We sell automation parts from a catalogue to small machine builders and workshops, and they keep asking for a low pneumatic lifting table: a guided air cylinder that raises a pallet or jig off a conveyor without letting it turn. Please design one with 30 mm of lift for 35 kg, with the load's centre anywhere up to 50 mm off the middle. It has to do that on 5 bar at up to 200 mm/s, and accept filtered air from 1 to 10 bar at −10 to 60 °C. Closed, it should be under 90 mm high, within 135 mm square (leads and air fittings apart) and under 3 kg, because one person often fits it at arm's length.

It bolts down, and takes its load, by M8 threads on a 100 mm square, top and bottom. The air ports are G1/8. Users also hang stops and brackets on the sides with M5 hexagon bolts, and they don't want to drill. A 24 V controller must know when the table is fully up and fully down. Free play must not let the table turn or rock more than 0.2° each way, even raised, and it should stand 7 N m of twist. The customer's machine brings the valve, the speed controllers and the check valves that hold the load if a hose bursts. But if somebody opens the lifting port anyway, the loaded table must come down at no more than 0.25 m/s.

Plan on 2,000 a year. I'd like to list it at about 400 euros, so it should cost us no more than 150 to make. Processes and suppliers are up to you.

---

**What 35 kg off centre asks for**

The payload weighs 343 N. I allow 1.15 kg, or 11 N, for the moving parts, so the air must lift 354 N before friction. With the load 50 mm off centre, the guide also takes 343 N × 0.05 m = 17 N m, and it is weakest at full lift.

A 32 mm bore gives 804 mm² × 0.5 MPa = 402 N. That leaves 48 N for friction, which is too little for an off-centre load. A 40 mm bore gives 1,257 mm² and 628 N, so 274 N is left. I take 40 mm.

**The barrel is also the guide**

One option is an ordinary cylinder with two 16 mm guide rods beside it. With bearings 4 mm wide and 20.2 mm apart, each rod bearing would take 421 N, or 421 / (16 × 4) = 6.6 MPa. A single 90 mm tube round the cylinder bears 842 / (90 × 4) = 2.3 MPa, and needs one scraper instead of three.

A second option keeps that guide tube but puts a separate barrel inside it. This adds a precision part, which the cost aim argues against. So I turn the cylinder inside out. Piston and rod stand still on the base, and the thick tube slides over them as barrel and guide in one. The table closes its top and a rod cover closes its bottom. Air above the piston lifts; air in the ring below it pulls down with 766 mm² × 0.5 MPa = 383 N. The price is that all the driving air must pass through the base and the rod, but no hose moves.

**Two bands in a low body**

Two bought filled-PTFE bands, 4 × 1.5 mm, guide the tube. One stands in the body's collar; the other rides on the tube's lower end. Their centres are 50 mm apart closed and 20 mm apart raised. Keeping 50 mm at full lift would need 30 mm more tube and body, so 107 mm closed against the 90 mm limit.

Each band has 0.04 mm of play on diameter after anodising. The raised table can rock 0.04 / 20.2 rad = 0.11° each way. At 17 N m and a friction of 0.1, the bands cost 2 × 842 × 0.1 = 168 N.

The tube is 6061-T6, turned, hard anodised and polished. I estimate it at 0.76 kg. In steel it would weigh 2.2 kg and take the product to about 3.8 kg.

**Stopping the turn**

Two pins stand in the base, 35 mm from the axis, and run in bought PTFE-lined bushes in the tube wall. If one pin takes the whole twist, it sees 7 / 0.035 = 200 N. At full lift this acts 36 mm above the pin's holder, and the 8 mm spigot sees 143 MPa. I use hardened stainless 420, ground to 9.95 mm. A fitted bush may measure up to 10.06 mm, which allows about 0.06 / 35 rad = 0.10° each way. The pins have more nominal play than the bands, so the bands take side loads first.

Each pin is pressed into a 42CrMo4 holder that screws into the base from below, so a worn pin can be changed.

**Air through a thin base**

The base is 7.5 mm thick. Two 4.5 mm drillings run in from its edge, leaving 1.5 mm of wall above and below, or 1.4 mm at their plugged ends. Each angles inward by 16° and stops after 44 mm, under ten diameters. Two milled channels lead on under the rod. The rod's foot is 46 mm wide because the oval seals round these channels reach 22 mm from the axis. Pressed balls close the drillings. A central boss makes the plate 10 mm thick under the rod.

The rod is C45, 25 mm in diameter, hard chromed and polished. It has two air ways, each drilled from both ends: one opens through the piston, the other just below it.

**Coming down with the port open**

The lifting air passes a 1.4 mm hole in the piston. The load keeps the pressure high enough for sonic flow, about 198 m/s at chamber density. With a discharge factor of 0.8, the table sinks at 198 × 0.8 × 1.54 mm² / 1,257 mm² = 0.19 m/s.

The same hole limits lifting. I estimate 0.23 m/s with a centred 35 kg on 5 bar. Off centre, band friction uses up much of the pressure difference and the table rises more slowly.

A urethane (TPU) ring on each face of the piston stops the table. At 200 mm/s it takes ½ × 36 kg × 0.2² = 0.72 J. It stands 1 mm proud of the metal, and I estimate 0.7 mm of travel in the worst case, at 10 bar.

**A body that brings its own slots**

The body needs sensor grooves, slots for M5 bolts and four screw lobes, all running lengthwise. Milled from solid, it would start as 114 × 114 × 60 mm, or 2.1 kg, for a part of about 0.5 kg. At 2,000 a year I choose a hollow 6063-T6 extrusion, sawn and then turned. It carries a pair of sensor grooves on all four faces and two T-slots on each of the three faces without ports.

The space under the tube must breathe. At 200 mm/s it changes by 5,870 mm² × 200 mm/s, or 70 l/min, so a gauze vent sits above the right port. I estimate its drag at 45 N.

**Plates, piston and small turned parts**

Base and table are milled from 6061-T6 plate, 120 mm square, which leaves 10 mm from each M8 centre to the edge. The table's 8 mm gives the M8 threads one diameter of length. Six M5 screws hold it on the tube. Air at 1 MPa pushes on a 47 mm seal circle with 1,735 N, or 20 MPa in the screws. Piston and rod cover are turned aluminium, and a bronze bush in the cover keeps the rod off it. A standard retaining ring holds the cover.

**Sensors and leads**

Four magnets sit in the tube, one toward each face, so the two bought 24 V two-wire sensors can go on any face. I put both on the port face. Their 3 mm leads pass round the right side to M8 plugs behind the body.

**Assembly and service**

Balls, dowels and oval seals go into the base, then rod and pins. The tube, with its cover fitted, is lowered over them. The piston goes in from above and is screwed to the rod; then the body comes down over the tube. Sensors and table follow. With the table off, the piston and its seal come out upward. Four more screws from below free the body, its band and its scraper. The assembly is drawn with the table 8 mm up, its top at 85 mm.

**Check against the brief**

- Lift: met, 30 mm between the bumpers.
- 35 kg, 50 mm off centre, on 5 bar: to be tested. At a friction of 0.1, 106 N is left for seals and vent. If the bands run dry at 0.15, only about 20 N is left and the table may stall.
- 200 mm/s: to be tested with a centred load; missed on 5 bar with the load 50 mm off centre. Before release the bore must grow from 40 to 50 mm, and the tube, body, plates, vent, bumpers and the piston's air hole with it: 1,963 mm² × 0.5 MPa = 982 N, which leaves 460 N after weight and band friction, or 375 N with dry bands. Still to be worked out are the base's air drillings, which from the edge of a 130 mm plate must grow from 44 to 49 mm, or 11 diameters, unless the rod's foot widens to about 55 mm. The pins, rod cover, retaining ring and sensor leads move outward too. The off-centre lift is then to be timed.
- 1 to 10 bar, −10 to 60 °C: to be tested. At 1 bar the thrust is only 126 N.
- Size: met as drawn, 77 mm closed and 120 mm square against 90 and 135 mm. The 50 mm bore moves everything round it out by 5 mm, which makes about 130 mm square, to be checked once it is drawn.
- Mass: met by estimate as drawn, 2.4 kg against 3 kg. A tube, body and plates 10 mm wider add an estimated 0.35 kg, which makes 2.75 kg, to be weighed.
- M8, G1/8 and M5 fixings: met, with M8 on a 100 mm square in both plates, two G1/8 ports, and slots 8.4 mm wide for 8 mm bolt heads, which go in from above with the table raised.
- End signals: to be tested when the sensors are set.
- Free play: turning met by calculation, 0.10° in the widest bush against 0.2°; rocking 0.11° with nominal bands, to be tested with looser ones. The limit allows each band 0.07 mm of play, so bands and grooves need tolerances that keep within it.
- 7 N m of twist: static strength met by calculation, 143 MPa in the pin, or about 350 MPa with 290 N of side load from loose bands, against a yield of over 1,000 MPa. Fatigue at the sharp corner above the spigot is still to be worked out.
- Descent with the port open: 0.19 m/s calculated, to be tested.
- Cost: not costed. Parts and assembly must be priced at 2,000 a year against the 150 euros before release. The extrusion, the shared barrel and guide, and plain bushes in place of ball guides serve it.

The weak spots follow from the low build. Only 2.8 mm of table lies under each screw head, and each pin holder has 3.8 turns of thread, so safe tightening torques must be worked out for both. If the bands come out loose, a pin may take an estimated 290 N of side load. One sensor lead passes about 1 mm under the closed table; it must be rerouted out through the groove's open mouth, below the top of the body. The gap over the body's flutes closes to 6.5 mm and can crush fingers. A skirt that covers the 36.5 mm gap of the raised table would come down over the M5 slots and the users' brackets, so the product has no finger guard and the user must guard the gap on the machine. Whether your customers can do that is a question for you, and it stays open until you answer. The instructions and a warning label in the box must tell the user to guard the gap; neither is made yet. The model still has the 40 mm bore, with the tube, body, plates, vent, bumpers and air hole that go with it.

design.py (build123d, millimetres) builds the pieces and their assembly, and ends with product, the parts list, where each made piece names the folder of its shop programs. Its other words: bodies: what moves as one, the first standing still; joins: how the copies of a body hold; joints: a tree, each at 0 in the pose drawn; flexible: thin and springy; stops: copies that meet at the end of a range; cables: drawn only; order: each copy with the way it comes from, and how far; show: about six seconds of the product at work; carries: the load of its use; yearly: how many are made in a year; spec: the ratings, loads, sizes and flows of such a product; drives: what moves each axis; tools: tool points with their payload.

FILE: design.py
"""Guide table cylinder, bore 40, stroke 30. Piston and rod stand on the base; the tube is barrel and guide, and lifts the table."""

from math import cos, dist, radians, sin, sqrt, tan

from build123d import *


# Cylinder
BORE = 40
STROKE = 30
LIFT = 8  # the table stands this far above its lower stop
EDGE = 0.3  # broken edges
LEAD = 0.5  # lead-in chamfers
RAMP = 1.5  # length of the lead-in that a seal passes
PRESS = 0.03  # interference of a press fit
CARBIDE_POINT, HSS_POINT = 140, 118
HARD_COAT, CLEAR_COAT = 0.03, 0.01  # anodising: half grows outward, so a diameter changes by one thickness

# Threads: major diameter, pitch, tap drill
M4, M5, M6, M8 = (4, 0.7, 3.3), (5, 0.8, 4.2), (6, 1, 5), (8, 1.25, 6.8)
M14_FINE = (14, 1, 13)
G1_8 = (9.728, 0.907, 8.8)  # ISO 228 G1/8 port

# Screws: length; clearance hole, counterbore and its depth; tapped and drilled depth
M4_LENGTH, M4_SEAT, M4_DEPTHS = 12, (4.5, 8, 4.2), (11, 13.5)
M5_LENGTH, M5_SEAT, M5_DEPTHS = 20, (5.5, 9.5, 5.2), (19, 22)
M6_LENGTH, M6_SEAT, M6_DEPTHS = 16, (6.6, 10.5, 4.2), (14.5, 17.5)

# Dowels ISO 2338, pressed into base and tube
DOWEL_D, DOWEL_L = 3, 8
DOWEL_TIGHT, DOWEL_DRILL = 2.98, 2.8
DOWEL_SLIP = 3.1  # in the table
DOWEL_CLOCK = 3.2  # in body and rod: a pilot centres each, and one dowel clocks it
DOWEL_REAMED, DOWEL_DRILLED = 4.3, 5

# Base and table
PLATE = 120
BASE_T, TABLE_T = 7.5, 8
MOUNT_PITCH = 100
TABLE_SCREW_R, TABLE_SCREWS = 28, 6
TABLE_SCREW_RELIEF = 8  # clearance bore over each thread in the tube: a screw stretches over two diameters and keeps its preload
TABLE_DOWEL_R = 36
TABLE_GAP = 1.5  # over the collar, closed

# Pilots on the base: a ring enters the body's foot, and a recess in the central boss takes the rod's
PILOT_D, PILOT_H, PILOT_PLAY = 94, 2, 0.04  # H7/g6
PILOT_BORE = 91.5  # wider than the body's bore: the tube's band dips into the ring while the bumper gives
BOSS_D, BOSS_H, BOSS_RECESS = 49, 4, 1.5  # the plate is 10 thick under the rod: 95 MPa when the upper stop pulls with 2.6 kN

# Body profile
FACE = 57  # from the axis
FACE_HALF, FLANK_ANGLE = 28.5, 16
LOBE, LOBE_R = 43.5, 6.5
FACE_R, ROOT_R, DIE_R = 1.2, 2, 0.4
RELIEF_HALF, RELIEF = 11.5, 0.4  # sunk strip along the switch grooves
GROOVE_X, GROOVE_MOUTH, GROOVE_W, GROOVE_LIP, GROOVE_DEPTH = 5.4, 5.4, 6.8, 1.6, 6.5
SLOT_X, SLOT_MOUTH, SLOT_W = 20, 5.4, 8.4  # T-slot for ISO 4017 M5 bolts
SLOT_LIP, SLOT_HEAD, SLOT_DEPTH = 3, 4.2, 8.2

# Body, heights from its foot
FLUTED_H, BODY_H = 55, 60
COLLAR_D, COLLAR_TOP_D = 102, 95
COLLAR_ROUND, COLLAR_BLEND = 0.8, 1.5  # at its rim, and into the top of the flutes
BODY_BORE, BODY_MOUTH = 91, 91.5
SCRAPER_D, SCRAPER_W, SCRAPER_Z = 93.5, 1.5, 57.5
BODY_SCREW_PITCH = 2 * (LOBE - LOBE_R)
BODY_DOWEL = (-44, 27)
PORT_X, PORT_Z = 19, 11.5
PORT_TAPPED, PORT_DRILLED = 10.1, 11.5  # ISO 16030: 7.4 of full thread, and three pitches for the tap's lead

# Vent. The tube displaces 70 l/min at 200 mm/s; gauze, hole and flute then cost about 8 kPa, or 45 N
VENT_Z, VENT_D, VENT_DEPTH = 29, 8, 4
VENT_HOLE, VENT_HOLE_DEPTH = 6.5, 18
FILTER_T, FILTER_BARB_D, FILTER_BARB_H = 3, 8.6, 1.5
FLUTE_D, FLUTE_R, FLUTE_ANGLE, FLUTE_H = 12, 43, -61, 38  # leads the air past the tube's band, over its whole travel

# Air ways in the base: two drillings converge on the boss, and two channels lead on under the rod's foot
AIR_X, AIR_ANGLE = 21.5, 16
AIR_D, AIR_DEPTH = 4.5, 44
PLUG_D, PLUG_SEAT_DEPTH = 25.4 * 3 / 16, 4  # a 3/16 inch ball, pressed down a reamed seat to its shoulder
PLUG_SEAT_D = PLUG_D - PRESS
WAY_D, WAY_FLOOR = 3, 2.5
DROP_AT, RISER_AT = 12.5, 45  # along a drilling
CHANNEL_DEPTH = 2.6  # the channels and the wide foot that covers them keep the drillings short
TRANSFER_ID, TRANSFER_CORD, TRANSFER_DEPTH = 4, 1, 0.75
TRANSFER_D = TRANSFER_ID + 2 * TRANSFER_CORD
FOOT_RING_ID, FOOT_RING_W = 14, 6  # lies in an oval recess round its channel

# Static O-rings
CORD, GLAND_W, GLAND_DEPTH = 1.5, 2, 1.15
TUBE_RING_ID, ROD_RING_ID = 44, 21

# Guide tube, heights from its lower end
TUBE_D, TUBE_PLAY = 90, 0.04  # play in each band, after anodising
TUBE_GAP = 1  # over the base, closed
TUBE_L = BODY_H + TABLE_GAP - TUBE_GAP
SEAT_D, COVER_Z, COVER_H = 47, 7.5, 10
SEAT_LEAD = 0.7  # ramp for the tube's band, and for the cover's O-ring, which passes clear of the circlip's groove
CLIP_BORE, CLIP_D, CLIP_GROOVE_W, CLIP_T = 50, 53, 2.15, 2  # DIN 472 50 x 2, with 5.35 of edge margin for its 4.5
MAGNET_D, MAGNET_L, MAGNETS = 5, 10, 4  # poled along the stroke: about 5 mT at a switch
MAGNET_R, MAGNET_POCKET, MAGNET_DEPTH = 40.5, 5.1, 16.5
BREATHER_D, BREATHER_Z, BREATHER_DEPTH = 2, 13, 6  # vents a pin's blind hole

# Guide bands: one stands in the body's collar, the other rides on the tube's lower end
# Their centres are 50 apart with the table down and 20 with it up. The pin and rod bushes lie between them and have more play.
BAND_T, BAND_W, BAND_GROOVE_W = 1.5, 4, 4.15
BODY_BAND_Z, TUBE_BAND_Z = 52.4, 1.2
BODY_GROOVE_D = TUBE_D + 2 * BAND_T + CLEAR_COAT
TUBE_GROOVE_D = BODY_BORE - CLEAR_COAT - TUBE_PLAY - 2 * BAND_T - HARD_COAT

# Pins against turning, and their holders in the base
PIN_R, PIN_ANGLES = 35, (30, 210)
PIN_D, PIN_PLAY, PIN_L = 10, 0.05, 43
PIN_SPIGOT = 8
PIN_BUSH_D, PIN_BUSH_L = 12, 10  # ISO 3547 wrapped bush 10 x 12 x 10
PIN_HOLE, PIN_HOLE_DEPTH = 10.8, 45
HOLDER_ROOM_D, HOLDER_ROOM = 16, 1  # the tube clears a holder while the bumper gives
HOLDER_D, HOLDER_PLAY, HOLDER_FLANGE, HOLDER_H, HOLDER_SUNK = 23, 0.02, 2, 8, 0.2
HOLDER_RELIEF_D, HOLDER_RELIEF_W = 12.6, 1.5  # the thin base leaves 3.8 turns of thread: 25 MPa of shear at 3 kN
SPANNER_HOLE, SPANNER_PITCH = 3.2, 18

# Rod cover, heights from its lower face
COVER_PLAY = 0.13  # both coats and the pressed bush leave 0.075
COVER_BORE, COVER_GLAND_Z = 25.4, 6
COVER_FLANGE_D, COVER_FLANGE_T = 49.8, 2.5
ROD_SEAL_D, ROD_SEAL_Z, SEAL_GROOVE_W = 31, 1.2, 3.15
ROD_BUSH_D, ROD_BUSH_L, ROD_BUSH_Z = 28, 4, 5.3
ROD_BUSH_BORE = 25.2  # closes by 0.05 as it is pressed in; it backs the seal, and leaves side loads to the bands

# Piston and bumpers
PISTON_H, PISTON_PLAY, PISTON_RECESS = 11, 0.3, 4
PISTON_GROOVE_D = 32
PISTON_SCREWS = [(0, -6.5), (0, 5)]  # uneven, so that the piston's air hole can only lie over the rod's
HUB_D, HUB_H, NECK_D, NECK_W = 30, 2, 29, 1.1
BUMPER_D, BUMPER_T, BUMPER_LIP, BUMPER_DRAFT = 38, 3, 1, 2
NOTCH_W, NOTCH_DEPTH, NOTCHES = 3, 0.6, 4
CHOKE_D = 1.4  # in the lifting way: with its port wide open, the loaded table sinks at 200 mm/s

# Rod
ROD_D, ROD_PLAY = 25, 0.06
FOOT_D, FOOT_T, FOOT_PLAY = 46, 2.5, 0.03  # H7/g6
ROD_RELIEF_D, ROD_RELIEF_W = 24.4, 2
ROD_SCREW_PITCH, ROD_SCREW_DEPTHS = 13, (12, 15)
ROD_DOWEL = (7.5, 4.5)
ROD_WAY_X, ROD_WAY_Y = 7, -1.4
FOOT_WAY_D, FOOT_WAY_DEPTH = 4, 28  # each air way is drilled from both ends
TOP_WAY_D, TOP_WAY_DEPTH = 3.5, 24
CROSS_DEPTH = 5.5  # the lowering way leaves by a cross hole under the piston
ROD_PLUG_D, ROD_PLUG_SEAT_DEPTH = 4, 3.2  # a pressed ball closes its top
ROD_PLUG_SEAT_D = ROD_PLUG_D - PRESS

# Switches
CARRIER_L, CARRIER_HEAD, CARRIER_SUNK, CARRIER_PLAY = 16, 5.5, 1, 0.1
SWITCH_L, SWITCH_W, SWITCH_T, SWITCH_SUNK = 24, 4, 3.4, 0.6
SET_SCREW_D, SET_SCREW_L, SET_SCREW_AT = 2.5, 5, 2.8
UPPER_TIP_Z, LOWER_TIP_Z = 58, 11.5
LEAD_D = 3
CONNECTOR_D, CONNECTOR_L = 9.5, 30
CONNECTOR_X, CONNECTOR_YS = 35, (66, 77)

# Heights in the product
TUBE_Z = BASE_T + TUBE_GAP + LIFT
TABLE_Z = TUBE_Z + TUBE_L
PISTON_Z = TABLE_Z - LIFT - (BUMPER_T - HUB_H) - PISTON_H
ROD_Z = BASE_T + BOSS_H - BOSS_RECESS
ROD_L = PISTON_Z + PISTON_RECESS - ROD_Z
CROSS_Z = ROD_L - PISTON_RECESS - WAY_D / 2
PLUG_AT = PLUG_SEAT_DEPTH - sqrt(PLUG_D ** 2 - AIR_D ** 2) / 2
ROD_PLUG_Z = ROD_Z + ROD_L - ROD_PLUG_SEAT_DEPTH + sqrt(ROD_PLUG_D ** 2 - TOP_WAY_D ** 2) / 2
LEAD_Y = -FACE + SWITCH_SUNK + SWITCH_T / 2

UP = (Align.CENTER, Align.CENTER, Align.MIN)
DOWN = (Align.CENTER, Align.CENTER, Align.MAX)
SIDES = (-1, 1)  # extend, retract


def polar(r, angle):
    return r * cos(radians(angle)), r * sin(radians(angle))


def square(pitch):
    return [(x * pitch / 2, y * pitch / 2) for x, y in ((-1, -1), (1, -1), (1, 1), (-1, 1))]


def air_out(side):
    """The way out of a base drilling."""
    return side * sin(radians(AIR_ANGLE)), -cos(radians(AIR_ANGLE)), 0


def air_points(along):
    """Where both base drillings are, that far in from the edge."""
    return [(side * AIR_X - along * air_out(side)[0], -PLATE / 2 - along * air_out(side)[1]) for side in SIDES]


MOUNTS = square(MOUNT_PITCH)
BODY_SCREWS = square(BODY_SCREW_PITCH)
ROD_SCREWS = [(0, side * ROD_SCREW_PITCH / 2) for side in SIDES]
TUBE_SCREWS = [polar(TABLE_SCREW_R, k * 360 / TABLE_SCREWS) for k in range(TABLE_SCREWS)]
TABLE_DOWELS = [(0, side * TABLE_DOWEL_R) for side in SIDES]
PINS = [polar(PIN_R, angle) for angle in PIN_ANGLES]
SPANNER_HOLES = [(side * SPANNER_PITCH / 2, 0) for side in SIDES]
ROD_WAYS = [(side * ROD_WAY_X, ROD_WAY_Y) for side in SIDES]
LIFTING_WAY, LOWERING_WAY = ROD_WAYS
DROPS, RISERS = air_points(DROP_AT), air_points(RISER_AT)
CHANNEL_L = dist(RISERS[0], ROD_WAYS[0])
CHANNELS = [Plane((Vector(a) + Vector(b)) / 2 + (0, 0, ROD_Z), x_dir=Vector(b) - Vector(a), z_dir=(0, 0, 1)) for a, b in zip(RISERS, ROD_WAYS)]
FLUTE = polar(FLUTE_R, FLUTE_ANGLE)
MAGNET_PLACES = [polar(MAGNET_R, k * 360 / MAGNETS) for k in range(MAGNETS)]
AIR_MOUTHS = [Location((side * AIR_X, -PLATE / 2, BASE_T / 2), (90, 0, 0)) for side in SIDES]
CROSS_OUT = Vector(ROD_WAY_X, ROD_WAY_Y, 0).normalized()
CROSS_HOLE = Plane(CROSS_OUT * ROD_D / 2 + (0, 0, CROSS_Z), z_dir=CROSS_OUT).location


def above(points, z):
    return [Location((x, y, z)) for x, y in points]


def below(points, z=0):
    return [Location((x, y, z), (180, 0, 0)) for x, y in points]


def radial(angles, r, z):
    return [Plane((*polar(r, angle), z), z_dir=(*polar(1, angle), 0)).location for angle in angles]


def on_port_face(x, z, sunk=0):
    return Location((x, -FACE + sunk, z), (90, 0, 0))


def in_drillings(along):
    return [Plane((x, y, BASE_T / 2), x_dir=(0, 0, 1), z_dir=air_out(side)).location for side, (x, y) in zip(SIDES, air_points(along))]


def point_length(d, angle=CARBIDE_POINT):
    return d / 2 / tan(radians(angle / 2))


def half_section(points):
    """The sketch of a turned piece, from (radius, height) corners."""
    with BuildSketch(Plane.XZ) as section:
        with BuildLine():
            Polyline(*points, close=True)
        make_face()
    return section.sketch


def flat_hole(d, depth, lead=0):
    Cylinder(d / 2, depth, align=DOWN, mode=Mode.SUBTRACT)
    if lead:
        mouth(d, lead)


def mouth(d, lead=EDGE):
    Cone(d / 2, d / 2 + lead, lead, align=DOWN, mode=Mode.SUBTRACT)


def drilled_hole(d, depth, angle=CARBIDE_POINT):
    flat_hole(d, depth)
    with Locations((0, 0, -depth)):
        Cone(0, d / 2, point_length(d, angle), align=DOWN, mode=Mode.SUBTRACT)


def tapped_hole(thread, depths, lead=EDGE, angle=CARBIDE_POINT):
    drilled_hole(thread[2], depths[1], angle)
    flat_hole(thread[0], depths[0], lead)


def screw_seat(seat, through):
    flat_hole(seat[0], through)
    flat_hole(seat[1], seat[2], EDGE)


def dowel_seat():
    drilled_hole(DOWEL_DRILL, DOWEL_DRILLED)
    flat_hole(DOWEL_TIGHT, DOWEL_REAMED, EDGE)


def dowel_hole(d, angle=CARBIDE_POINT):
    drilled_hole(d, DOWEL_DRILLED, angle)
    mouth(d)


def groove(r0, r1, z, width):
    revolve(half_section([(r0, z), (r1, z), (r1, z + width), (r0, z + width)]), Axis.Z, mode=Mode.SUBTRACT)


def plate_blank(thickness):
    with BuildPart() as plate:
        Box(PLATE, PLATE, thickness, align=UP)
        fillet(plate.edges().filter_by(Axis.Z), LEAD)
        chamfer(plate.edges().group_by(Axis.Z)[0] + plate.edges().group_by(Axis.Z)[-1], EDGE)
        with Locations(above(MOUNTS, thickness)):
            flat_hole(M8[0], thickness, EDGE)
        with Locations(below(MOUNTS)):
            mouth(M8[0])
    return plate.part


PILOT_R, PILOT_TOP = (PILOT_D - PILOT_PLAY) / 2, BASE_T + PILOT_H
PILOT_RING = [(PILOT_BORE / 2, BASE_T), (PILOT_R, BASE_T), (PILOT_R, PILOT_TOP - EDGE), (PILOT_R - EDGE, PILOT_TOP), (PILOT_BORE / 2, PILOT_TOP)]


def make_base():
    with BuildPart() as base:
        add(plate_blank(BASE_T))
        revolve(half_section(PILOT_RING), Axis.Z)
        with Locations(above([FLUTE], PILOT_TOP)):  # gap for the vent's air
            flat_hole(FLUTE_D, PILOT_H)
        with Locations((0, 0, BASE_T + BOSS_H)):
            Cylinder(BOSS_D / 2, BOSS_H, align=DOWN)
            flat_hole(FOOT_D, BOSS_RECESS, EDGE)
        for width, depth in ((FOOT_RING_W, TRANSFER_DEPTH), (WAY_D, CHANNEL_DEPTH)):
            with BuildSketch(*CHANNELS):
                SlotCenterToCenter(CHANNEL_L, width)
            extrude(amount=-depth, mode=Mode.SUBTRACT)
        with Locations(below(BODY_SCREWS + ROD_SCREWS)):
            screw_seat(M6_SEAT, ROD_Z)
        with Locations(below(PINS)):
            flat_hole(M14_FINE[0], BASE_T)
            flat_hole(HOLDER_D, HOLDER_SUNK + HOLDER_FLANGE, EDGE)
        with Locations((*BODY_DOWEL, BASE_T), (*ROD_DOWEL, ROD_Z)):
            dowel_seat()
        with Locations(in_drillings(-2)):
            drilled_hole(AIR_D, AIR_DEPTH + 2, HSS_POINT)
            flat_hole(PLUG_SEAT_D, PLUG_SEAT_DEPTH + 2)
        with Locations(AIR_MOUTHS):
            mouth(AIR_D)
        for points, z in ((DROPS, BASE_T), (RISERS, ROD_Z)):
            with Locations(above(points, z)):
                drilled_hole(WAY_D, z - WAY_FLOOR)
    return base.part


def face_corners(slotted):
    """Half a face of the extrusion, from its middle out to the lobe: (across, depth, radius)."""
    flare = (GROOVE_W - GROOVE_MOUTH) / 2
    groove = [(GROOVE_MOUTH / 2, RELIEF), (GROOVE_MOUTH / 2, GROOVE_LIP), (GROOVE_W / 2, GROOVE_LIP + flare), (GROOVE_W / 2, GROOVE_DEPTH)]
    slot = [(SLOT_MOUTH / 2, 0), (SLOT_MOUTH / 2, SLOT_LIP), (SLOT_W / 2, SLOT_LIP),
            (SLOT_W / 2, SLOT_LIP + SLOT_HEAD), (SLOT_MOUTH / 2, SLOT_LIP + SLOT_HEAD), (SLOT_MOUTH / 2, SLOT_DEPTH)]

    def both_walls(x, wall):
        return [(x - half, depth, DIE_R) for half, depth in wall] + [(x + half, depth, DIE_R) for half, depth in wall[::-1]]

    step = [(RELIEF_HALF - RELIEF, RELIEF, DIE_R), (RELIEF_HALF, 0, DIE_R)]
    flank = [(FACE_HALF, 0, FACE_R), (FACE_HALF + (FACE - LOBE) * tan(radians(FLANK_ANGLE)), FACE - LOBE, ROOT_R)]
    return both_walls(GROOVE_X, groove) + step + (both_walls(SLOT_X, slot) if slotted else []) + flank


def body_profile():
    """The extrusion's outline: switch grooves on four faces, T-slots on all but the port face."""
    corners, radii = [], []
    for quarter in range(4):
        half = face_corners(slotted=quarter > 0)
        for across, depth, radius in [(-u, v, r) for u, v, r in half[::-1]] + half + [(LOBE, FACE - LOBE, LOBE_R)]:
            corners.append(Vector(across, depth - FACE).rotate(Axis.Z, 90 * quarter))
            radii.append(radius)
    with BuildSketch() as profile:
        Polygon(*corners, align=None)
        for radius in sorted(set(radii)):
            chosen = [corner for corner, r in zip(corners, radii) if r == radius]
            fillet([v for v in profile.vertices() if any((Vector(v) - corner).length < 0.01 for corner in chosen)], radius)
    return profile.sketch


def collar_cut():
    """What is turned off the extrusion's top, round the collar."""
    with BuildSketch(Plane.XZ) as section:
        Polygon((0, BODY_H), (COLLAR_TOP_D / 2, BODY_H), (COLLAR_D / 2, FLUTED_H), (PLATE, FLUTED_H), (PLATE, BODY_H + 1), (0, BODY_H + 1), align=None)
        rim, root = section.vertices().sort_by(Axis.X)[2:4]
        fillet(rim, COLLAR_ROUND)
        fillet(section.vertices().sort_by_distance(root)[0], COLLAR_BLEND)
    return section.sketch


PILOT_DEPTH = PILOT_H + EDGE
BODY_FOOT_BORE = [(PILOT_D / 2 + EDGE, 0), (PILOT_D / 2, EDGE), (PILOT_D / 2, PILOT_DEPTH), (BODY_BORE / 2 + SEAT_LEAD, PILOT_DEPTH), (BODY_BORE / 2, PILOT_DEPTH + RAMP)]


def make_body():
    with BuildPart() as body:
        extrude(body_profile(), BODY_H, dir=(0, 0, 1))
        revolve(collar_cut(), Axis.Z, mode=Mode.SUBTRACT)
        revolve(half_section([(0, 0), *BODY_FOOT_BORE, (BODY_BORE / 2, SCRAPER_Z), (BODY_MOUTH / 2, SCRAPER_Z), (BODY_MOUTH / 2, BODY_H), (0, BODY_H)]), Axis.Z, mode=Mode.SUBTRACT)
        groove(TUBE_D / 2, BODY_GROOVE_D / 2, BODY_BAND_Z, BAND_GROOVE_W)
        groove(TUBE_D / 2, SCRAPER_D / 2, SCRAPER_Z, SCRAPER_W)
        with Locations([on_port_face(side * PORT_X, PORT_Z) for side in SIDES]):
            flat_hole(G1_8[2], PORT_DRILLED)
            flat_hole(G1_8[0], PORT_TAPPED, LEAD)
        with Locations(on_port_face(PORT_X, VENT_Z)):
            flat_hole(VENT_D, VENT_DEPTH, EDGE)
            drilled_hole(VENT_HOLE, VENT_HOLE_DEPTH)
        with Locations(on_port_face(PORT_X, VENT_Z, VENT_DEPTH - FILTER_BARB_H)):
            flat_hole(FILTER_BARB_D, FILTER_BARB_H)
        with Locations(below([FLUTE])):
            flat_hole(FLUTE_D, FLUTE_H)
        with Locations(below(DROPS)):
            drilled_hole(WAY_D, PORT_Z)
            flat_hole(TRANSFER_D, TRANSFER_DEPTH)
        with Locations(below(BODY_SCREWS)):
            tapped_hole(M6, M6_DEPTHS)
        with Locations(below([BODY_DOWEL])):
            dowel_hole(DOWEL_CLOCK)
    return body.part


def make_table():
    with BuildPart() as table:
        add(plate_blank(TABLE_T))
        with Locations(above(TUBE_SCREWS, TABLE_T)):
            screw_seat(M5_SEAT, TABLE_T)
        with Locations(below(TABLE_DOWELS)):
            dowel_hole(DOWEL_SLIP)
    return table.part


TUBE_R, BORE_R = (TUBE_D - TUBE_PLAY - HARD_COAT) / 2, (BORE + HARD_COAT) / 2
SEAT_Z, SHOULDER_Z = COVER_Z + COVER_FLANGE_T + EDGE, COVER_Z + COVER_H
TUBE_OUTSIDE = [(TUBE_R - EDGE, 0), (TUBE_R, EDGE), (TUBE_R, TUBE_L - RAMP), (TUBE_R - LEAD, TUBE_L)]
TUBE_INSIDE = [(CLIP_BORE / 2 + LEAD, 0), (CLIP_BORE / 2, LEAD), (CLIP_BORE / 2, SEAT_Z), (SEAT_D / 2 + SEAT_LEAD, SEAT_Z), (SEAT_D / 2, SEAT_Z + RAMP),
               (SEAT_D / 2, SHOULDER_Z), (BORE_R + EDGE, SHOULDER_Z), (BORE_R, SHOULDER_Z + EDGE), (BORE_R, TUBE_L - RAMP), (BORE_R + LEAD, TUBE_L)]
TOP_GLAND_R = TUBE_RING_ID / 2 + CORD - GLAND_W / 2


def make_guide_tube():
    with BuildPart() as tube:
        revolve(half_section(TUBE_OUTSIDE + TUBE_INSIDE[::-1]), Axis.Z)
        groove(TUBE_GROOVE_D / 2, TUBE_D / 2, TUBE_BAND_Z, BAND_GROOVE_W)
        groove(BORE / 2, CLIP_D / 2, COVER_Z - CLIP_GROOVE_W, CLIP_GROOVE_W)
        groove(TOP_GLAND_R - GLAND_W / 2, TOP_GLAND_R + GLAND_W / 2, TUBE_L - GLAND_DEPTH, GLAND_DEPTH)
        with Locations(above(TUBE_SCREWS, TUBE_L)):
            tapped_hole(M5, M5_DEPTHS, lead=0)
            drilled_hole(M5_SEAT[0], TABLE_SCREW_RELIEF)
            mouth(M5_SEAT[0])
        with Locations(above(TABLE_DOWELS, TUBE_L)):
            dowel_seat()
        with Locations(below(PINS)):
            drilled_hole(PIN_HOLE, PIN_HOLE_DEPTH)
            flat_hole(HOLDER_ROOM_D, HOLDER_ROOM)
        with Locations(below(PINS, HOLDER_ROOM)):
            flat_hole(PIN_BUSH_D, PIN_BUSH_L, LEAD)
        with Locations(below(MAGNET_PLACES)):
            drilled_hole(MAGNET_POCKET, MAGNET_DEPTH)
            mouth(MAGNET_POCKET)
        with Locations(radial(PIN_ANGLES, TUBE_R, BREATHER_Z)):
            drilled_hole(BREATHER_D, BREATHER_DEPTH, HSS_POINT)
    return tube.part


ROD_R, FOOT_R = (ROD_D - ROD_PLAY) / 2, (FOOT_D - FOOT_PLAY) / 2
ROD_STEP_Z = ROD_L - GLAND_DEPTH
ROD_TOP = [(ROD_RING_ID / 2, ROD_L), (ROD_RING_ID / 2, ROD_STEP_Z), (ROD_R - LEAD, ROD_STEP_Z)]
ROD_FOOT = [(FOOT_R - EDGE, FOOT_T), (FOOT_R, FOOT_T - EDGE), (FOOT_R, EDGE), (FOOT_R - EDGE, 0)]


def make_piston_rod():
    with BuildPart() as rod:
        revolve(half_section([(0, ROD_L), *ROD_TOP, (ROD_R, ROD_STEP_Z - RAMP), (ROD_R, FOOT_T), *ROD_FOOT, (0, 0)]), Axis.Z)
        groove(ROD_RELIEF_D / 2, ROD_D / 2, FOOT_T, ROD_RELIEF_W)
        with Locations(below(ROD_SCREWS)):
            tapped_hole(M6, ROD_SCREW_DEPTHS, angle=HSS_POINT)
        with Locations(below([ROD_DOWEL])):
            dowel_hole(DOWEL_CLOCK, HSS_POINT)
        with Locations(below(ROD_WAYS)):
            drilled_hole(FOOT_WAY_D, FOOT_WAY_DEPTH, HSS_POINT)
        with Locations(above(ROD_WAYS, ROD_L)):
            flat_hole(TOP_WAY_D, TOP_WAY_DEPTH)
        with Locations(above([LOWERING_WAY], ROD_L)):
            flat_hole(ROD_PLUG_SEAT_D, ROD_PLUG_SEAT_DEPTH, EDGE)
        with Locations(CROSS_HOLE):
            drilled_hole(WAY_D, CROSS_DEPTH, HSS_POINT)
            mouth(WAY_D)
        with Locations(above(PISTON_SCREWS, ROD_L)):
            tapped_hole(M4, M4_DEPTHS, angle=HSS_POINT)
    return rod.part


PISTON_R = (BORE - PISTON_PLAY) / 2
PISTON_END = [(HUB_D / 2 - EDGE, 0), (HUB_D / 2, LEAD), (HUB_D / 2, HUB_H), (PISTON_R - EDGE, HUB_H), (PISTON_R, HUB_H + EDGE)]
PISTON_SOCKET = [(ROD_D / 2 + EDGE, 0), (ROD_D / 2, EDGE), (ROD_D / 2, PISTON_RECESS), (0, PISTON_RECESS)]
PISTON_GROOVE_Z = (PISTON_H - SEAL_GROOVE_W) / 2


def make_piston():
    with BuildPart() as piston:
        revolve(half_section(PISTON_END + [(r, PISTON_H - z) for r, z in PISTON_END[::-1]] + [(0, PISTON_H)] + PISTON_SOCKET[::-1]), Axis.Z)
        groove(PISTON_GROOVE_D / 2, BORE / 2, PISTON_GROOVE_Z, SEAL_GROOVE_W)
        for z in (HUB_H - NECK_W, PISTON_H - HUB_H):
            groove(NECK_D / 2, BORE / 2, z, NECK_W)
        with Locations(above(PISTON_SCREWS, PISTON_H)):
            screw_seat(M4_SEAT, PISTON_H)
        with Locations(above([LIFTING_WAY], PISTON_H)):
            flat_hole(CHOKE_D, PISTON_H, EDGE)
    return piston.part


COVER_R = (SEAT_D - COVER_PLAY) / 2
COVER_OUTSIDE = [(COVER_R - LEAD, COVER_H), (COVER_R, COVER_H - LEAD), (COVER_R, COVER_FLANGE_T), (COVER_FLANGE_D / 2 - EDGE, COVER_FLANGE_T),
                 (COVER_FLANGE_D / 2, COVER_FLANGE_T - EDGE), (COVER_FLANGE_D / 2, EDGE), (COVER_FLANGE_D / 2 - EDGE, 0)]
COVER_INSIDE = [(ROD_BUSH_D / 2 + EDGE, COVER_H), (ROD_BUSH_D / 2, COVER_H - 2 * EDGE), (ROD_BUSH_D / 2, ROD_BUSH_Z), (COVER_BORE / 2, ROD_BUSH_Z),
                (COVER_BORE / 2, EDGE), (COVER_BORE / 2 + EDGE, 0)]


def make_rod_cover():
    with BuildPart() as cover:
        revolve(half_section(COVER_OUTSIDE + COVER_INSIDE[::-1]), Axis.Z)
        groove(SEAT_D / 2 - GLAND_DEPTH, SEAT_D / 2, COVER_GLAND_Z, GLAND_W)
        groove(ROD_D / 2, ROD_SEAL_D / 2, ROD_SEAL_Z, SEAL_GROOVE_W)
    return cover.part


def sleeve(bore, outside, length):
    with BuildPart() as bush:
        Cylinder(outside / 2, length, align=UP)
        chamfer(bush.edges().filter_by(GeomType.CIRCLE), EDGE)
        with Locations(below([(0, 0)])):
            flat_hole(bore, length, EDGE)
    return bush.part


def make_rod_bush():
    return sleeve(ROD_BUSH_BORE, ROD_BUSH_D + 2 * PRESS, ROD_BUSH_L)


PIN_SHANK_R, PIN_TOP = (PIN_D - PIN_PLAY) / 2, HOLDER_H + PIN_L
SPIGOT = [((PIN_SPIGOT + PRESS) / 2 - LEAD, 0), ((PIN_SPIGOT + PRESS) / 2, 2 * LEAD), ((PIN_SPIGOT + PRESS) / 2, HOLDER_H)]


def make_guide_pin():
    with BuildPart() as pin:
        revolve(half_section([(0, 0), *SPIGOT, (PIN_SHANK_R, HOLDER_H), (PIN_SHANK_R, PIN_TOP - RAMP), (PIN_SHANK_R - LEAD, PIN_TOP), (0, PIN_TOP)]), Axis.Z)
    return pin.part


HOLDER_R = (HOLDER_D - HOLDER_PLAY) / 2
HOLDER_OUTSIDE = [(HOLDER_RELIEF_D / 2, HOLDER_H), (M14_FINE[0] / 2, HOLDER_H - (M14_FINE[0] - HOLDER_RELIEF_D) / 2), (M14_FINE[0] / 2, HOLDER_FLANGE),
                  (HOLDER_R - EDGE, HOLDER_FLANGE), (HOLDER_R, HOLDER_FLANGE - EDGE), (HOLDER_R, 0)]


def make_pin_holder():
    with BuildPart() as holder:
        revolve(half_section(HOLDER_OUTSIDE + [(0, 0), (0, HOLDER_H)]), Axis.Z)
        groove(HOLDER_RELIEF_D / 2, HOLDER_R, HOLDER_FLANGE, HOLDER_RELIEF_W)
        with Locations((0, 0, HOLDER_H)):
            flat_hole(PIN_SPIGOT, HOLDER_H, EDGE)
        with Locations(below(SPANNER_HOLES)):  # for a face spanner with 3 mm pins
            flat_hole(SPANNER_HOLE, HOLDER_FLANGE)
    return holder.part


def make_bumper():
    slope = tan(radians(BUMPER_DRAFT))
    with BuildPart() as bumper:
        revolve(half_section([(NECK_D / 2, 0), (BUMPER_D / 2, 0), (BUMPER_D / 2 - BUMPER_T * slope, BUMPER_T),
                              (HUB_D / 2 + (BUMPER_T - BUMPER_LIP) * slope, BUMPER_T), (HUB_D / 2, BUMPER_LIP), (NECK_D / 2, BUMPER_LIP)]), Axis.Z)
        with BuildSketch(Plane.XY.offset(BUMPER_T)):  # air passes here at the end of the stroke
            with PolarLocations((HUB_D + BUMPER_D) / 4, NOTCHES):
                Rectangle(BUMPER_D - HUB_D, NOTCH_W)
        extrude(amount=-NOTCH_DEPTH, mode=Mode.SUBTRACT)
    return bumper.part


# Bought parts


def make_socket_screw(d, length, head_d, head_h, key):
    with BuildPart() as screw:
        Cylinder(head_d / 2, head_h, align=UP)
        Cylinder(d / 2, length, align=DOWN)
        chamfer(screw.edges().group_by(Axis.Z)[0] + screw.edges().group_by(Axis.Z)[-1], d / 10)
        with BuildSketch(Plane.XY.offset(head_h)):
            RegularPolygon(key / 2, 6, major_radius=False)
        extrude(amount=-0.55 * head_h, mode=Mode.SUBTRACT)
    return screw.part


def make_set_screw(key=1.3):
    with BuildPart() as screw:
        Cylinder(SET_SCREW_D / 2, SET_SCREW_L, align=DOWN)
        chamfer(screw.edges().group_by(Axis.Z)[0], EDGE)
        with BuildSketch():
            RegularPolygon(key / 2, 6, major_radius=False)
        extrude(amount=-1.5, mode=Mode.SUBTRACT)
    return screw.part


def make_plain_round(d, length, edge):
    with BuildPart() as piece:
        Cylinder(d / 2, length, align=UP)
        chamfer(piece.edges().filter_by(GeomType.CIRCLE), edge)
    return piece.part


def make_o_ring(bore, cord):
    with BuildPart() as ring:
        Torus((bore + cord) / 2, cord / 2)
    return ring.part


def make_foot_ring():
    r = (FOOT_RING_W - TRANSFER_CORD) / 2
    with BuildPart() as ring:
        with BuildSketch(mode=Mode.PRIVATE) as oval:
            SlotCenterToCenter(CHANNEL_L, 2 * r)
        with BuildSketch(Plane.YZ):
            with Locations((r, 0)):
                Circle(TRANSFER_CORD / 2)
        sweep(path=oval.wire())
    return ring.part


def make_ball(d):
    with BuildPart() as ball:
        Sphere(d / 2)
    return ball.part


def make_piston_seal(squeeze=0.3, width=2.6):
    middle = (BORE + PISTON_GROOVE_D) / 4
    with BuildPart() as seal:
        with BuildSketch(Plane.XZ):
            with Locations((middle, 0)):
                SlotOverall((BORE - PISTON_GROOVE_D) / 2 + 2 * squeeze, width)
            with Locations((middle, -width / 2), (middle, width / 2)):
                Circle(0.5, mode=Mode.SUBTRACT)
        revolve(axis=Axis.Z)
    return seal.part


def make_rod_seal(squeeze=0.2, height=2.8, heel=1.2):
    inner, outer = ROD_R - squeeze, ROD_SEAL_D / 2 + squeeze
    middle = (inner + outer) / 2
    with BuildPart() as seal:  # its lips point up, toward the pressure
        revolve(half_section([(inner + 0.4, 0), (outer - 0.3, 0), (outer, height - 0.3), (outer - 0.8, height), (middle + 0.2, heel),
                              (middle - 0.2, heel), (inner + 0.8, height), (inner, height - 0.3)]), Axis.Z)
    return seal.part


def make_scraper(squeeze=0.15):
    top = BODY_H - SCRAPER_Z
    with BuildPart() as scraper:
        revolve(half_section([(BODY_BORE / 2, 0), (SCRAPER_D / 2 + squeeze, 0), (SCRAPER_D / 2 + squeeze, SCRAPER_W), (BODY_MOUTH / 2, SCRAPER_W), (BODY_MOUTH / 2, top - LEAD),
                              (TUBE_R + EDGE, top + EDGE), (TUBE_R - squeeze, top + EDGE), (TUBE_R - squeeze, top - EDGE), (BODY_BORE / 2, SCRAPER_W / 2)]), Axis.Z)
    return scraper.part


def make_band(bore, gap=2):
    with BuildPart() as band:
        with BuildSketch():
            Circle(bore / 2 + BAND_T)
            Circle(bore / 2, mode=Mode.SUBTRACT)
            with Locations((bore / 2, 0)):
                Rectangle(4 * BAND_T, gap, mode=Mode.SUBTRACT)
        extrude(amount=BAND_W)
    return band.part


def make_retaining_ring(back=4.6, lug=6.5, eye=2.5, offset=1, opening=20):
    with BuildPart() as ring:
        with BuildSketch():
            Circle(CLIP_D / 2)
            with Locations((offset, 0)):
                Circle(CLIP_D / 2 - back + offset, mode=Mode.SUBTRACT)
            Polygon((0, 0), polar(CLIP_D, -opening), polar(CLIP_D, opening), align=None, mode=Mode.SUBTRACT)
            with Locations([polar(CLIP_D / 2 - lug + eye, side * opening) for side in SIDES]):
                Circle(eye)
                Circle(eye / 2, mode=Mode.SUBTRACT)
        extrude(amount=CLIP_T)
    return ring.part


def make_vent_filter(crown=1, gauze=0.4, play=0.2):
    r, barb = VENT_D / 2, FILTER_BARB_H - play
    with BuildPart() as element:
        with BuildSketch(Plane.XZ):
            with BuildLine():
                Polyline((VENT_HOLE / 2, FILTER_T), (VENT_HOLE / 2, 0), (r - play, 0), (FILTER_BARB_D / 2, barb - EDGE), (FILTER_BARB_D / 2, barb), (r, barb), (r, FILTER_T))
                outer = TangentArc((0, FILTER_T + crown), (r, FILTER_T), tangent=(1, 0))
                inner = TangentArc((0, FILTER_T + crown - gauze), (VENT_HOLE / 2, FILTER_T), tangent=(1, 0))
                Line(outer @ 0, inner @ 0)
            make_face()
        revolve(axis=Axis.Z)
    return element.part


def make_switch_carrier():
    """Fills the groove; y is the depth under the face, z runs from its tip. The set screw jacks it against the lips."""
    neck, foot = GROOVE_MOUTH / 2 - CARRIER_PLAY, GROOVE_W / 2 - CARRIER_PLAY
    wall = [(neck, CARRIER_SUNK), (neck, GROOVE_LIP - CARRIER_PLAY), (foot, GROOVE_LIP - CARRIER_PLAY + foot - neck), (foot, GROOVE_DEPTH - EDGE)]
    with BuildPart() as carrier:
        with BuildSketch():
            Polygon(*wall, *[(-x, y) for x, y in wall[::-1]], align=None)
        extrude(amount=CARRIER_L)
        with Locations((0, SWITCH_SUNK + SWITCH_T / 2, CARRIER_HEAD)):
            Box(SWITCH_W, SWITCH_T, CARRIER_L, align=UP, mode=Mode.SUBTRACT)
        with Locations(Location((0, CARRIER_SUNK, SET_SCREW_AT), (90, 0, 0))):
            flat_hole(SET_SCREW_D, GROOVE_DEPTH, 2 * EDGE)
    return carrier.part


def make_switch():
    with BuildPart() as switch:
        with BuildSketch(Plane.XY.offset(CARRIER_HEAD)):
            with Locations((0, SWITCH_SUNK + SWITCH_T / 2)):
                RectangleRounded(SWITCH_W, SWITCH_T, LEAD)
        extrude(amount=SWITCH_L - CARRIER_HEAD)
        chamfer(switch.edges().group_by(Axis.Z)[-1], 0.2)
        with Locations((0, SWITCH_SUNK, (CARRIER_L + SWITCH_L) / 2)):  # window of the indicator lamp
            Box(2, 0.4, 3, mode=Mode.SUBTRACT)
    return switch.part


def make_connector(boot=8, nose=7):
    """IEC 61076-2-104 M8 plug, keyed by the layout of its three pins."""
    with BuildPart() as plug:
        revolve(half_section([(0, 0), (LEAD_D / 2 + 1, 0), (CONNECTOR_D / 2, boot), (CONNECTOR_D / 2, CONNECTOR_L - nose),
                              (M8[0] / 2, CONNECTOR_L - nose), (M8[0] / 2, CONNECTOR_L), (0, CONNECTOR_L)]), Axis.Z)
        with Locations((0, 0, CONNECTOR_L)):
            flat_hole(6, nose)
        with Locations(above([(-1.7, 0), (1.7, 0), (0, 1.7)], CONNECTOR_L - nose)):
            Cylinder(0.5, nose - 1, align=UP)
    return plug.part

if __name__ == "__main__":
    low_screw = make_socket_screw(M6[0], M6_LENGTH, 10, 4, 4)
    table_screw = make_socket_screw(M5[0], M5_LENGTH, 8.5, 5, 4)
    piston_screw = make_socket_screw(M4[0], M4_LENGTH, 7, 4, 3)
    dowel, magnet = make_plain_round(DOWEL_D, DOWEL_L, EDGE), make_plain_round(MAGNET_D, MAGNET_L, 0.2)
    transfer_ring, tube_ring = make_o_ring(TRANSFER_ID, TRANSFER_CORD), make_o_ring(TUBE_RING_ID, CORD)
    pin, holder, pin_bush = make_guide_pin(), make_pin_holder(), sleeve(PIN_D, PIN_BUSH_D + PRESS, PIN_BUSH_L)
    bumper, plug, foot_ring = make_bumper(), make_ball(PLUG_D), make_foot_ring()
    carrier, switch, set_screw, connector = make_switch_carrier(), make_switch(), make_set_screw(), make_connector()
    switch_places = [Location((-GROOVE_X, -FACE, UPPER_TIP_Z), (0, 180, 0)), Location((GROOVE_X, -FACE, LOWER_TIP_Z))]
    in_carrier = Location((0, GROOVE_DEPTH - SET_SCREW_L, SET_SCREW_AT), (90, 0, 0))
    dowel_places = [(BODY_DOWEL, BASE_T), (ROD_DOWEL, ROD_Z), *[(point, TABLE_Z) for point in TABLE_DOWELS]]
    cover_z = TUBE_Z + COVER_Z

    assembly = Compound(children=[
        Location((0, 0, 0)) * make_base(),  # Base-1
        *[place * plug for place in in_drillings(PLUG_AT)],  # Drilling plug
        *[Location((x, y, z - DOWEL_L / 2)) * dowel for (x, y), z in dowel_places],  # Dowel
        *[place * transfer_ring for place in above(DROPS, BASE_T + TRANSFER_DEPTH / 2)],  # Transfer O-ring
        *[channel.offset(-TRANSFER_DEPTH / 2).location * foot_ring for channel in CHANNELS],  # Foot O-ring
        Location((0, 0, BASE_T)) * make_body(),  # Body-1
        *[place * low_screw for place in below(BODY_SCREWS + ROD_SCREWS, M6_SEAT[2])],  # Base screw
        Location((0, 0, BASE_T + BODY_BAND_Z), (0, 0, 225)) * make_band(BODY_GROOVE_D - 2 * BAND_T),  # Guide band-1
        Location((0, 0, BASE_T + SCRAPER_Z)) * make_scraper(),  # Scraper-1
        on_port_face(PORT_X, BASE_T + VENT_Z, VENT_DEPTH) * make_vent_filter(),  # Vent filter-1
        Location((0, 0, ROD_Z)) * make_piston_rod(),  # Piston rod-1
        Location((*LOWERING_WAY, ROD_PLUG_Z)) * make_ball(ROD_PLUG_D),  # Rod plug-1
        Location((0, 0, ROD_Z + ROD_L - GLAND_DEPTH / 2)) * make_o_ring(ROD_RING_ID, CORD),  # Piston O-ring-1
        Location((0, 0, PISTON_Z)) * make_piston(),  # Piston-1
        *[place * piston_screw for place in above(PISTON_SCREWS, PISTON_Z + PISTON_H - M4_SEAT[2])],  # Piston screw
        Location((0, 0, PISTON_Z + PISTON_H / 2)) * make_piston_seal(),  # Piston seal-1
        Location((0, 0, PISTON_Z + PISTON_H - HUB_H)) * bumper,  # Bumper-1
        Location((0, 0, PISTON_Z + HUB_H), (180, 0, 0)) * bumper,  # Bumper-2
        *[place * holder for place in above(PINS, HOLDER_SUNK)],  # Pin holder
        *[place * pin for place in above(PINS, HOLDER_SUNK)],  # Guide pin
        Location((0, 0, TUBE_Z)) * make_guide_tube(),  # Guide tube-1
        Location((0, 0, TUBE_Z + TUBE_BAND_Z), (0, 0, 45)) * make_band(TUBE_GROOVE_D),  # Tube band-1
        *[place * pin_bush for place in above(PINS, TUBE_Z + HOLDER_ROOM)],  # Pin bush
        *[place * magnet for place in above(MAGNET_PLACES, TUBE_Z + MAGNET_DEPTH - MAGNET_L)],  # Magnet
        Location((0, 0, cover_z)) * make_rod_cover(),  # Rod cover-1
        Location((0, 0, cover_z + ROD_BUSH_Z)) * make_rod_bush(),  # Rod bush-1
        Location((0, 0, cover_z + ROD_SEAL_Z)) * make_rod_seal(),  # Rod seal-1
        Location((0, 0, cover_z + COVER_GLAND_Z + GLAND_W / 2)) * tube_ring,  # Tube O-ring-1
        Location((0, 0, TABLE_Z - GLAND_DEPTH / 2)) * tube_ring,  # Tube O-ring-2
        Location((0, 0, cover_z - CLIP_T), (0, 0, 90)) * make_retaining_ring(),  # Retaining ring-1
        Location((0, 0, TABLE_Z)) * make_table(),  # Table-1
        *[place * table_screw for place in above(TUBE_SCREWS, TABLE_Z + TABLE_T - M5_SEAT[2])],  # Table screw
        *[place * carrier for place in switch_places],  # Switch carrier
        *[place * switch for place in switch_places],  # Switch
        *[place * in_carrier * set_screw for place in switch_places],  # Switch screw
        *[Location((CONNECTOR_X, y, CONNECTOR_D / 2), (0, -90, 0)) * connector for y in CONNECTOR_YS],  # Lead plug
    ])


def copies(name, last, first=1):
    return [f"{name}-{k}" for k in range(first, last + 1)]


def put(names, way, travel):
    return {"put": names, "from": list(way), "travel": travel}


def lead(start, way, points, plug_y):
    """A switch's two-core lead, from the switch round the body to its plug."""
    route = [start, *points, (CONNECTOR_X, plug_y, CONNECTOR_D / 2)]
    legs = [(Vector(b) - Vector(a)) for a, b in zip(route, route[1:])]
    ways = [way, *[tuple((a / a.length ** 2 + b / b.length ** 2).normalized()) for a, b in zip(legs, legs[1:])], (-1, 0, 0)]
    return {"d": LEAD_D, "finish": "#8a8c8e rubber", "through": [["frame", list(p), list(w)] for p, w in zip(route, ways)]}


TOP, BOTTOM, FRONT = (0, 0, 1), (0, 0, -1), (0, -1, 0)
SWITCH_UNIT = "solid-state magnetic cylinder sensor D-M9B, two-wire, 24 V 40 mA, in its groove carrier"

product = {
    "name": "Guide table pneumatic cylinder, bore 40, stroke 30",
    "yearly": 2000,
    "pieces": {
        "Base": {"folder": "base", "material": "aluminium 6061-T6", "finish": "anodised aluminium",
                 "threads": [{"male": False, "d": M14_FINE[0], "pitch": M14_FINE[1], "from": [x, y, HOLDER_SUNK + HOLDER_FLANGE], "to": [x, y, BASE_T]} for x, y in PINS]},
        "Body": {"folder": "body", "material": "aluminium 6063-T6", "finish": "anodised aluminium"},
        "Table": {"folder": "table", "material": "aluminium 6061-T6", "finish": "anodised aluminium"},
        "Guide tube": {"folder": "guide_tube", "material": "aluminium 6061-T6", "finish": "#161616 hard anodised"},
        "Piston rod": {"folder": "piston_rod", "material": "steel C45", "finish": "chrome"},
        "Piston": {"folder": "piston", "material": "aluminium 6061-T6", "finish": "anodised aluminium"},
        "Rod cover": {"folder": "rod_cover", "material": "aluminium 6061-T6", "finish": "anodised aluminium"},
        "Rod bush": {"folder": "rod_bush", "material": "phosphor bronze", "finish": "bronze"},
        "Guide pin": {"folder": "guide_pin", "material": "stainless steel 420", "finish": "stainless steel"},
        "Pin holder": {"folder": "pin_holder", "material": "alloy steel 42CrMo4", "finish": "blackened steel",
                       "threads": [{"male": True, "d": M14_FINE[0], "pitch": M14_FINE[1], "from": [0, 0, HOLDER_FLANGE + HOLDER_RELIEF_W], "to": [0, 0, HOLDER_H]}]},
        "Bumper": {"folder": "bumper", "material": "TPU", "finish": "#c9a23c plastic"},
        "Drilling plug": {"bought": f"BALL {PLUG_D}", "finish": "blackened steel"},
        "Rod plug": {"bought": f"BALL {ROD_PLUG_D}"},
        "Guide band": {"bought": "split guide ring 90 x 93 x 4, filled PTFE", "material": "PTFE", "finish": "#5b4a3a plastic", "grams": 4, "flexible": True},
        "Tube band": {"bought": "split guide ring 88 x 91 x 4, filled PTFE", "material": "PTFE", "finish": "#5b4a3a plastic", "grams": 4, "flexible": True},
        "Pin bush": {"bought": "wrapped plain bush ISO 3547 10 x 12 x 10, PTFE-lined bronze", "material": "phosphor bronze", "finish": "bronze", "grams": 3},
        "Retaining ring": {"bought": "internal circlip DIN 472 50 x 2", "material": "spring steel", "finish": "blackened steel", "grams": 8, "flexible": True},
        "Scraper": {"bought": "wiper ring 90 x 93.5 x 2.8, NBR", "material": "rubber NBR", "finish": "black rubber", "grams": 1.2},
        "Piston seal": {"bought": "double-acting pneumatic piston seal 40 x 32, NBR", "material": "rubber NBR", "finish": "black rubber", "grams": 1.3},
        "Rod seal": {"bought": "pneumatic U-cup rod seal 25 x 31, NBR", "material": "rubber NBR", "finish": "black rubber", "grams": 0.7},
        "Tube O-ring": {"bought": f"ORING {TUBE_RING_ID}x{CORD}", "material": "rubber NBR"},
        "Piston O-ring": {"bought": f"ORING {ROD_RING_ID}x{CORD}", "material": "rubber NBR"},
        "Transfer O-ring": {"bought": f"ORING {TRANSFER_ID}x{TRANSFER_CORD}", "material": "rubber NBR"},
        "Foot O-ring": {"bought": f"O-ring {FOOT_RING_ID} x {TRANSFER_CORD}, NBR, laid oval", "material": "rubber NBR", "finish": "black rubber", "grams": 0.05},
        "Magnet": {"bought": f"MAGNET {MAGNET_D}x{MAGNET_L}"},
        "Dowel": {"bought": f"ISO2338 {DOWEL_D}x{DOWEL_L}"},
        "Vent filter": {"bought": "snap-in breather element 8 mm, domed 100 um gauze in a resin ring", "material": "HDPE", "finish": "#262626 plastic", "grams": 0.2},
        "Table screw": {"bought": f"ISO4762 M5x{M5_LENGTH}", "finish": "nickel steel"},
        "Piston screw": {"bought": f"ISO4762 M4x{M4_LENGTH}", "finish": "nickel steel"},
        "Base screw": {"bought": f"low-head socket screw DIN 7984 M6 x {M6_LENGTH}", "material": "steel", "finish": "nickel steel", "grams": 5,
                       "threads": [{"male": True, "d": M6[0], "pitch": M6[1], "from": [0, 0, 0], "to": [0, 0, -M6_LENGTH]}]},
        "Switch carrier": {"bought": SWITCH_UNIT, "material": "PBT-GF30", "finish": "#55575a plastic", "grams": 0.5,
                           "threads": [{"male": False, "d": SET_SCREW_D, "pitch": 0.45, "from": [0, CARRIER_SUNK, SET_SCREW_AT], "to": [0, GROOVE_DEPTH - EDGE, SET_SCREW_AT]}]},
        "Switch": {"bought": SWITCH_UNIT, "material": "PBT-GF30", "finish": "#c4c6c8 plastic", "grams": 1},
        "Switch screw": {"bought": f"ISO4026 M{SET_SCREW_D}x{SET_SCREW_L}", "finish": "blackened steel"},
        "Lead plug": {"bought": "moulded M8 three-pin sensor plug, 60 V 3 A", "material": "PVC", "finish": "#55575a plastic", "grams": 4},
    },
    "bodies": {
        "frame": ["Base-1", "Body-1", "Piston rod-1", "Piston-1"],
        "table": ["Guide tube-1", "Tube band-1", "Table-1", "Rod cover-1", "Rod bush-1", "Rod seal-1", "Retaining ring-1", *copies("Tube O-ring", 2),
                  *copies("Pin bush", 2), *copies("Magnet", MAGNETS), *copies("Table screw", TABLE_SCREWS), *copies("Dowel", 4, 3)],
    },
    "joins": [  # all cap screws and both pin holders also take medium thread locker, and the balls sealant
        *[[name, "Base-1", "press"] for name in copies("Drilling plug", 2) + copies("Dowel", 2)],
        *[[name, "Guide tube-1", "press"] for name in copies("Pin bush", 2) + copies("Dowel", 4, 3)],
        *[[name, "Guide tube-1", "glue"] for name in copies("Magnet", MAGNETS)],
        *[[f"Guide pin-{k}", f"Pin holder-{k}", "press"] for k in (1, 2)],
        *[[name, "Piston-1", "snap"] for name in copies("Bumper", 2)],
        ["Rod plug-1", "Piston rod-1", "press"],
        ["Rod bush-1", "Rod cover-1", "press"],
        ["Vent filter-1", "Body-1", "snap"],
    ],
    "joints": [{"name": "lift", "type": "slide", "on": "frame", "moves": "table", "at": [0, 0, BASE_T + BODY_BAND_Z], "axis": [0, 0, 1], "range": [-LIFT, STROKE - LIFT]}],
    # 35 kg at 200 mm/s and 1 MPa press a bumper in by about 0.7; metal meets metal after 1.
    "stops": [{"joint": "lift", "at": -LIFT, "between": ["Table-1", "Bumper-1"]},
              {"joint": "lift", "at": STROKE - LIFT, "between": ["Rod cover-1", "Bumper-2"]}],
    # 1257 mm2 of piston: 628 N at 0.5 MPa, 1256 N at 1 MPa. The ring under the piston pulls down with 382 N at 0.5 MPa.
    "drives": [{"joint": "lift", "by": ["Piston-1", "Guide tube-1"], "rated": 628, "peak": 1256, "speed": 200, "brake": False}],
    "tools": [{"on": "Table-1", "at": [0, 0, TABLE_Z + TABLE_T], "payload_kg": 35}],
    # Tilting moment: 17 N m at most, the payload 50 off centre. At full lift each band then bears 850 N (2.4 MPa), and
    # at a friction of 0.1 both take 170 N of the 273 N to spare. The table rocks 0.1 deg when up and 0.04 deg when down.
    "carries": [{"on": ["Table-1"], "newtons": 350}],
    # Air: 0.1 to 1 MPa from the host machine's 5/3 valve with an exhaust centre; the left port lifts, the right one lowers.
    # The host screws a meter-out speed controller with a pilot-operated check valve into each port. Its stop button centres
    # the valve and cuts the supply: both check valves shut, and the table stands on the trapped air, as it does if a hose bursts.
    # Should the lifting port be opened all the same, the piston's choke lands the payload at 200 mm/s, which the bumper takes.
    # The host also guards the gap under the table, which closes to 6.5 over the flutes.
    # Rail: 24 V DC from the host's controller, 40 mA at most through each sensor. There is no motor, brake, fan or board.
    # Switch-1 (table up): first lead, brown and blue cores, to pins 1 and 4 of Lead plug-1 and the controller's first input.
    # Switch-2 (table down): second lead, likewise, to Lead plug-2 and the second input.
    "cables": [
        lead((-GROOVE_X, LEAD_Y, UPPER_TIP_Z - SWITCH_L), BOTTOM,
             [(-6, -58, 22), (1.5, -62.5, 11.5), (23, -62, 8.5), (39, -57, 9.2), (50, -48, 9.5), (56, -39, 10.5), (60, -25, 10.5),
              (64, 15, 6), (66, 55, 3), (54, 67, 4)], CONNECTOR_YS[0]),
        lead((GROOVE_X, LEAD_Y, LOWER_TIP_Z + SWITCH_L), TOP,
             [(5.2, -54.5, 47), (4.7, -54, 57), (7.5, -53.5, 64), (14.5, -52.5, 66.5), (23, -50.5, 66.4), (33.5, -48, 64.4), (45, -43, 58), (53, -37, 52), (60.3, -25, 44),
              (66, 20, 17), (71, 58, 4), (53, 77, 4)], CONNECTOR_YS[1]),
    ],
    # Seals, bands and the circlip are stretched or folded into their grooves, not pushed straight; rings that face down stick in grease
    "order": [
        {"put": ["Base-1"]},
        *[put([f"Drilling plug-{k}"], air_out(side), 15) for k, side in enumerate(SIDES, 1)],
        put(copies("Dowel", 2), TOP, 10),
        put(copies("Foot O-ring", 2), TOP, 10),
        {"group": "rod", "steps": [{"put": ["Piston rod-1"]}, put(["Rod plug-1"], TOP, 10)]},
        put(["@rod"], TOP, 20),
        put(copies("Base screw", 6, 5), BOTTOM, 25),
        *[step for k in (1, 2) for step in (
            {"group": f"pin {k}", "steps": [{"put": [f"Pin holder-{k}"]}, put([f"Guide pin-{k}"], TOP, 15)]},
            put([f"@pin {k}"], BOTTOM, 60))],
        {"group": "cover", "steps": [{"put": ["Rod cover-1"]}, put(["Rod bush-1"], TOP, 15), put(["Rod seal-1"], BOTTOM, 10), put(["Tube O-ring-1"], TOP, 10)]},
        {"group": "tube", "steps": [{"put": ["Guide tube-1"]}, put(copies("Pin bush", 2), BOTTOM, 15), put(copies("Dowel", 4, 3), TOP, 10),
                                    put(copies("Magnet", MAGNETS), BOTTOM, 20),
                                    put(["@cover"], BOTTOM, 25), put(["Retaining ring-1"], BOTTOM, 20), put(["Tube band-1"], BOTTOM, 10)]},
        put(["@tube"], TOP, 55),
        put(["Piston O-ring-1"], TOP, 25),
        {"group": "piston", "steps": [{"put": ["Piston-1"]}, put(["Piston seal-1"], TOP, 12), put(["Bumper-1"], TOP, 8), put(["Bumper-2"], BOTTOM, 8)]},
        put(["@piston"], TOP, 30),
        put(copies("Piston screw", 2), TOP, 35),
        {"group": "body", "steps": [{"put": ["Body-1"]}, put(["Guide band-1"], TOP, 25), put(["Scraper-1"], TOP, 15),
                                    put(["Vent filter-1"], FRONT, 10), put(copies("Transfer O-ring", 2), BOTTOM, 5)]},
        put(["@body"], TOP, 85),
        put(copies("Base screw", 4), BOTTOM, 25),
        *[put([f"Switch carrier-{k}", f"Switch-{k}"], TOP, 75) for k in (1, 2)],
        put(copies("Switch screw", 2), FRONT, 12),
        put(copies("Lead plug", 2), TOP, 20),
        put(["Tube O-ring-2"], TOP, 10),
        put(["Table-1"], TOP, 20),
        put(copies("Table screw", TABLE_SCREWS), TOP, 35),
    ],
    "show": [{"move": {"lift": at}, "seconds": seconds} for at, seconds in ((STROKE - LIFT, 1.2), (-LIFT, 1.4), (STROKE - LIFT, 1.4), (-LIFT, 1.4), (0, 0.6))],
    "spec": {
        "grams": 2400,
        "size": [None, None, TABLE_Z + TABLE_T],
        "mates": [["Body-1", "G1/8"], ["Table-1", "M8"], ["Base-1", "M8"]],
        "volts": 24,
        "work": [{"drive": "lift", "by": "fluid", "out": "lift", "travel": STROKE, "newtons": 350, "rated": 628}],
        "loads": [{"in": "Guide tube-1", "bar": 10},
                  {"on": "Table-1", "newtons": 1256, "way": [0, 0, -1], "at": [0, 0, TABLE_Z + TABLE_T]},
                  {"on": "Table-1", "newtons": 350, "way": [0, 0, -1], "at": [MOUNT_PITCH / 2, 0, TABLE_Z + TABLE_T]},
                  # 7 N m on the table, all of it on one pin, at full lift
                  {"on": "Guide pin-1", "newtons": 200, "way": [*polar(1, PIN_ANGLES[0] + 90), 0], "at": [*PINS[0], BASE_T + TUBE_GAP + STROKE + HOLDER_ROOM + PIN_BUSH_L / 2]}],
        "flows": [{"of": "air", "bar": 10, "in": [-PORT_X, -FACE + 2, BASE_T + PORT_Z], "out": [0, 0, TABLE_Z - LIFT / 2], "bore": CHOKE_D},
                  {"of": "air", "bar": 10, "in": [PORT_X, -FACE + 2, BASE_T + PORT_Z], "out": [(BORE + ROD_D) / 4, 0, PISTON_Z - 10], "bore": 2.5}],
    },
}
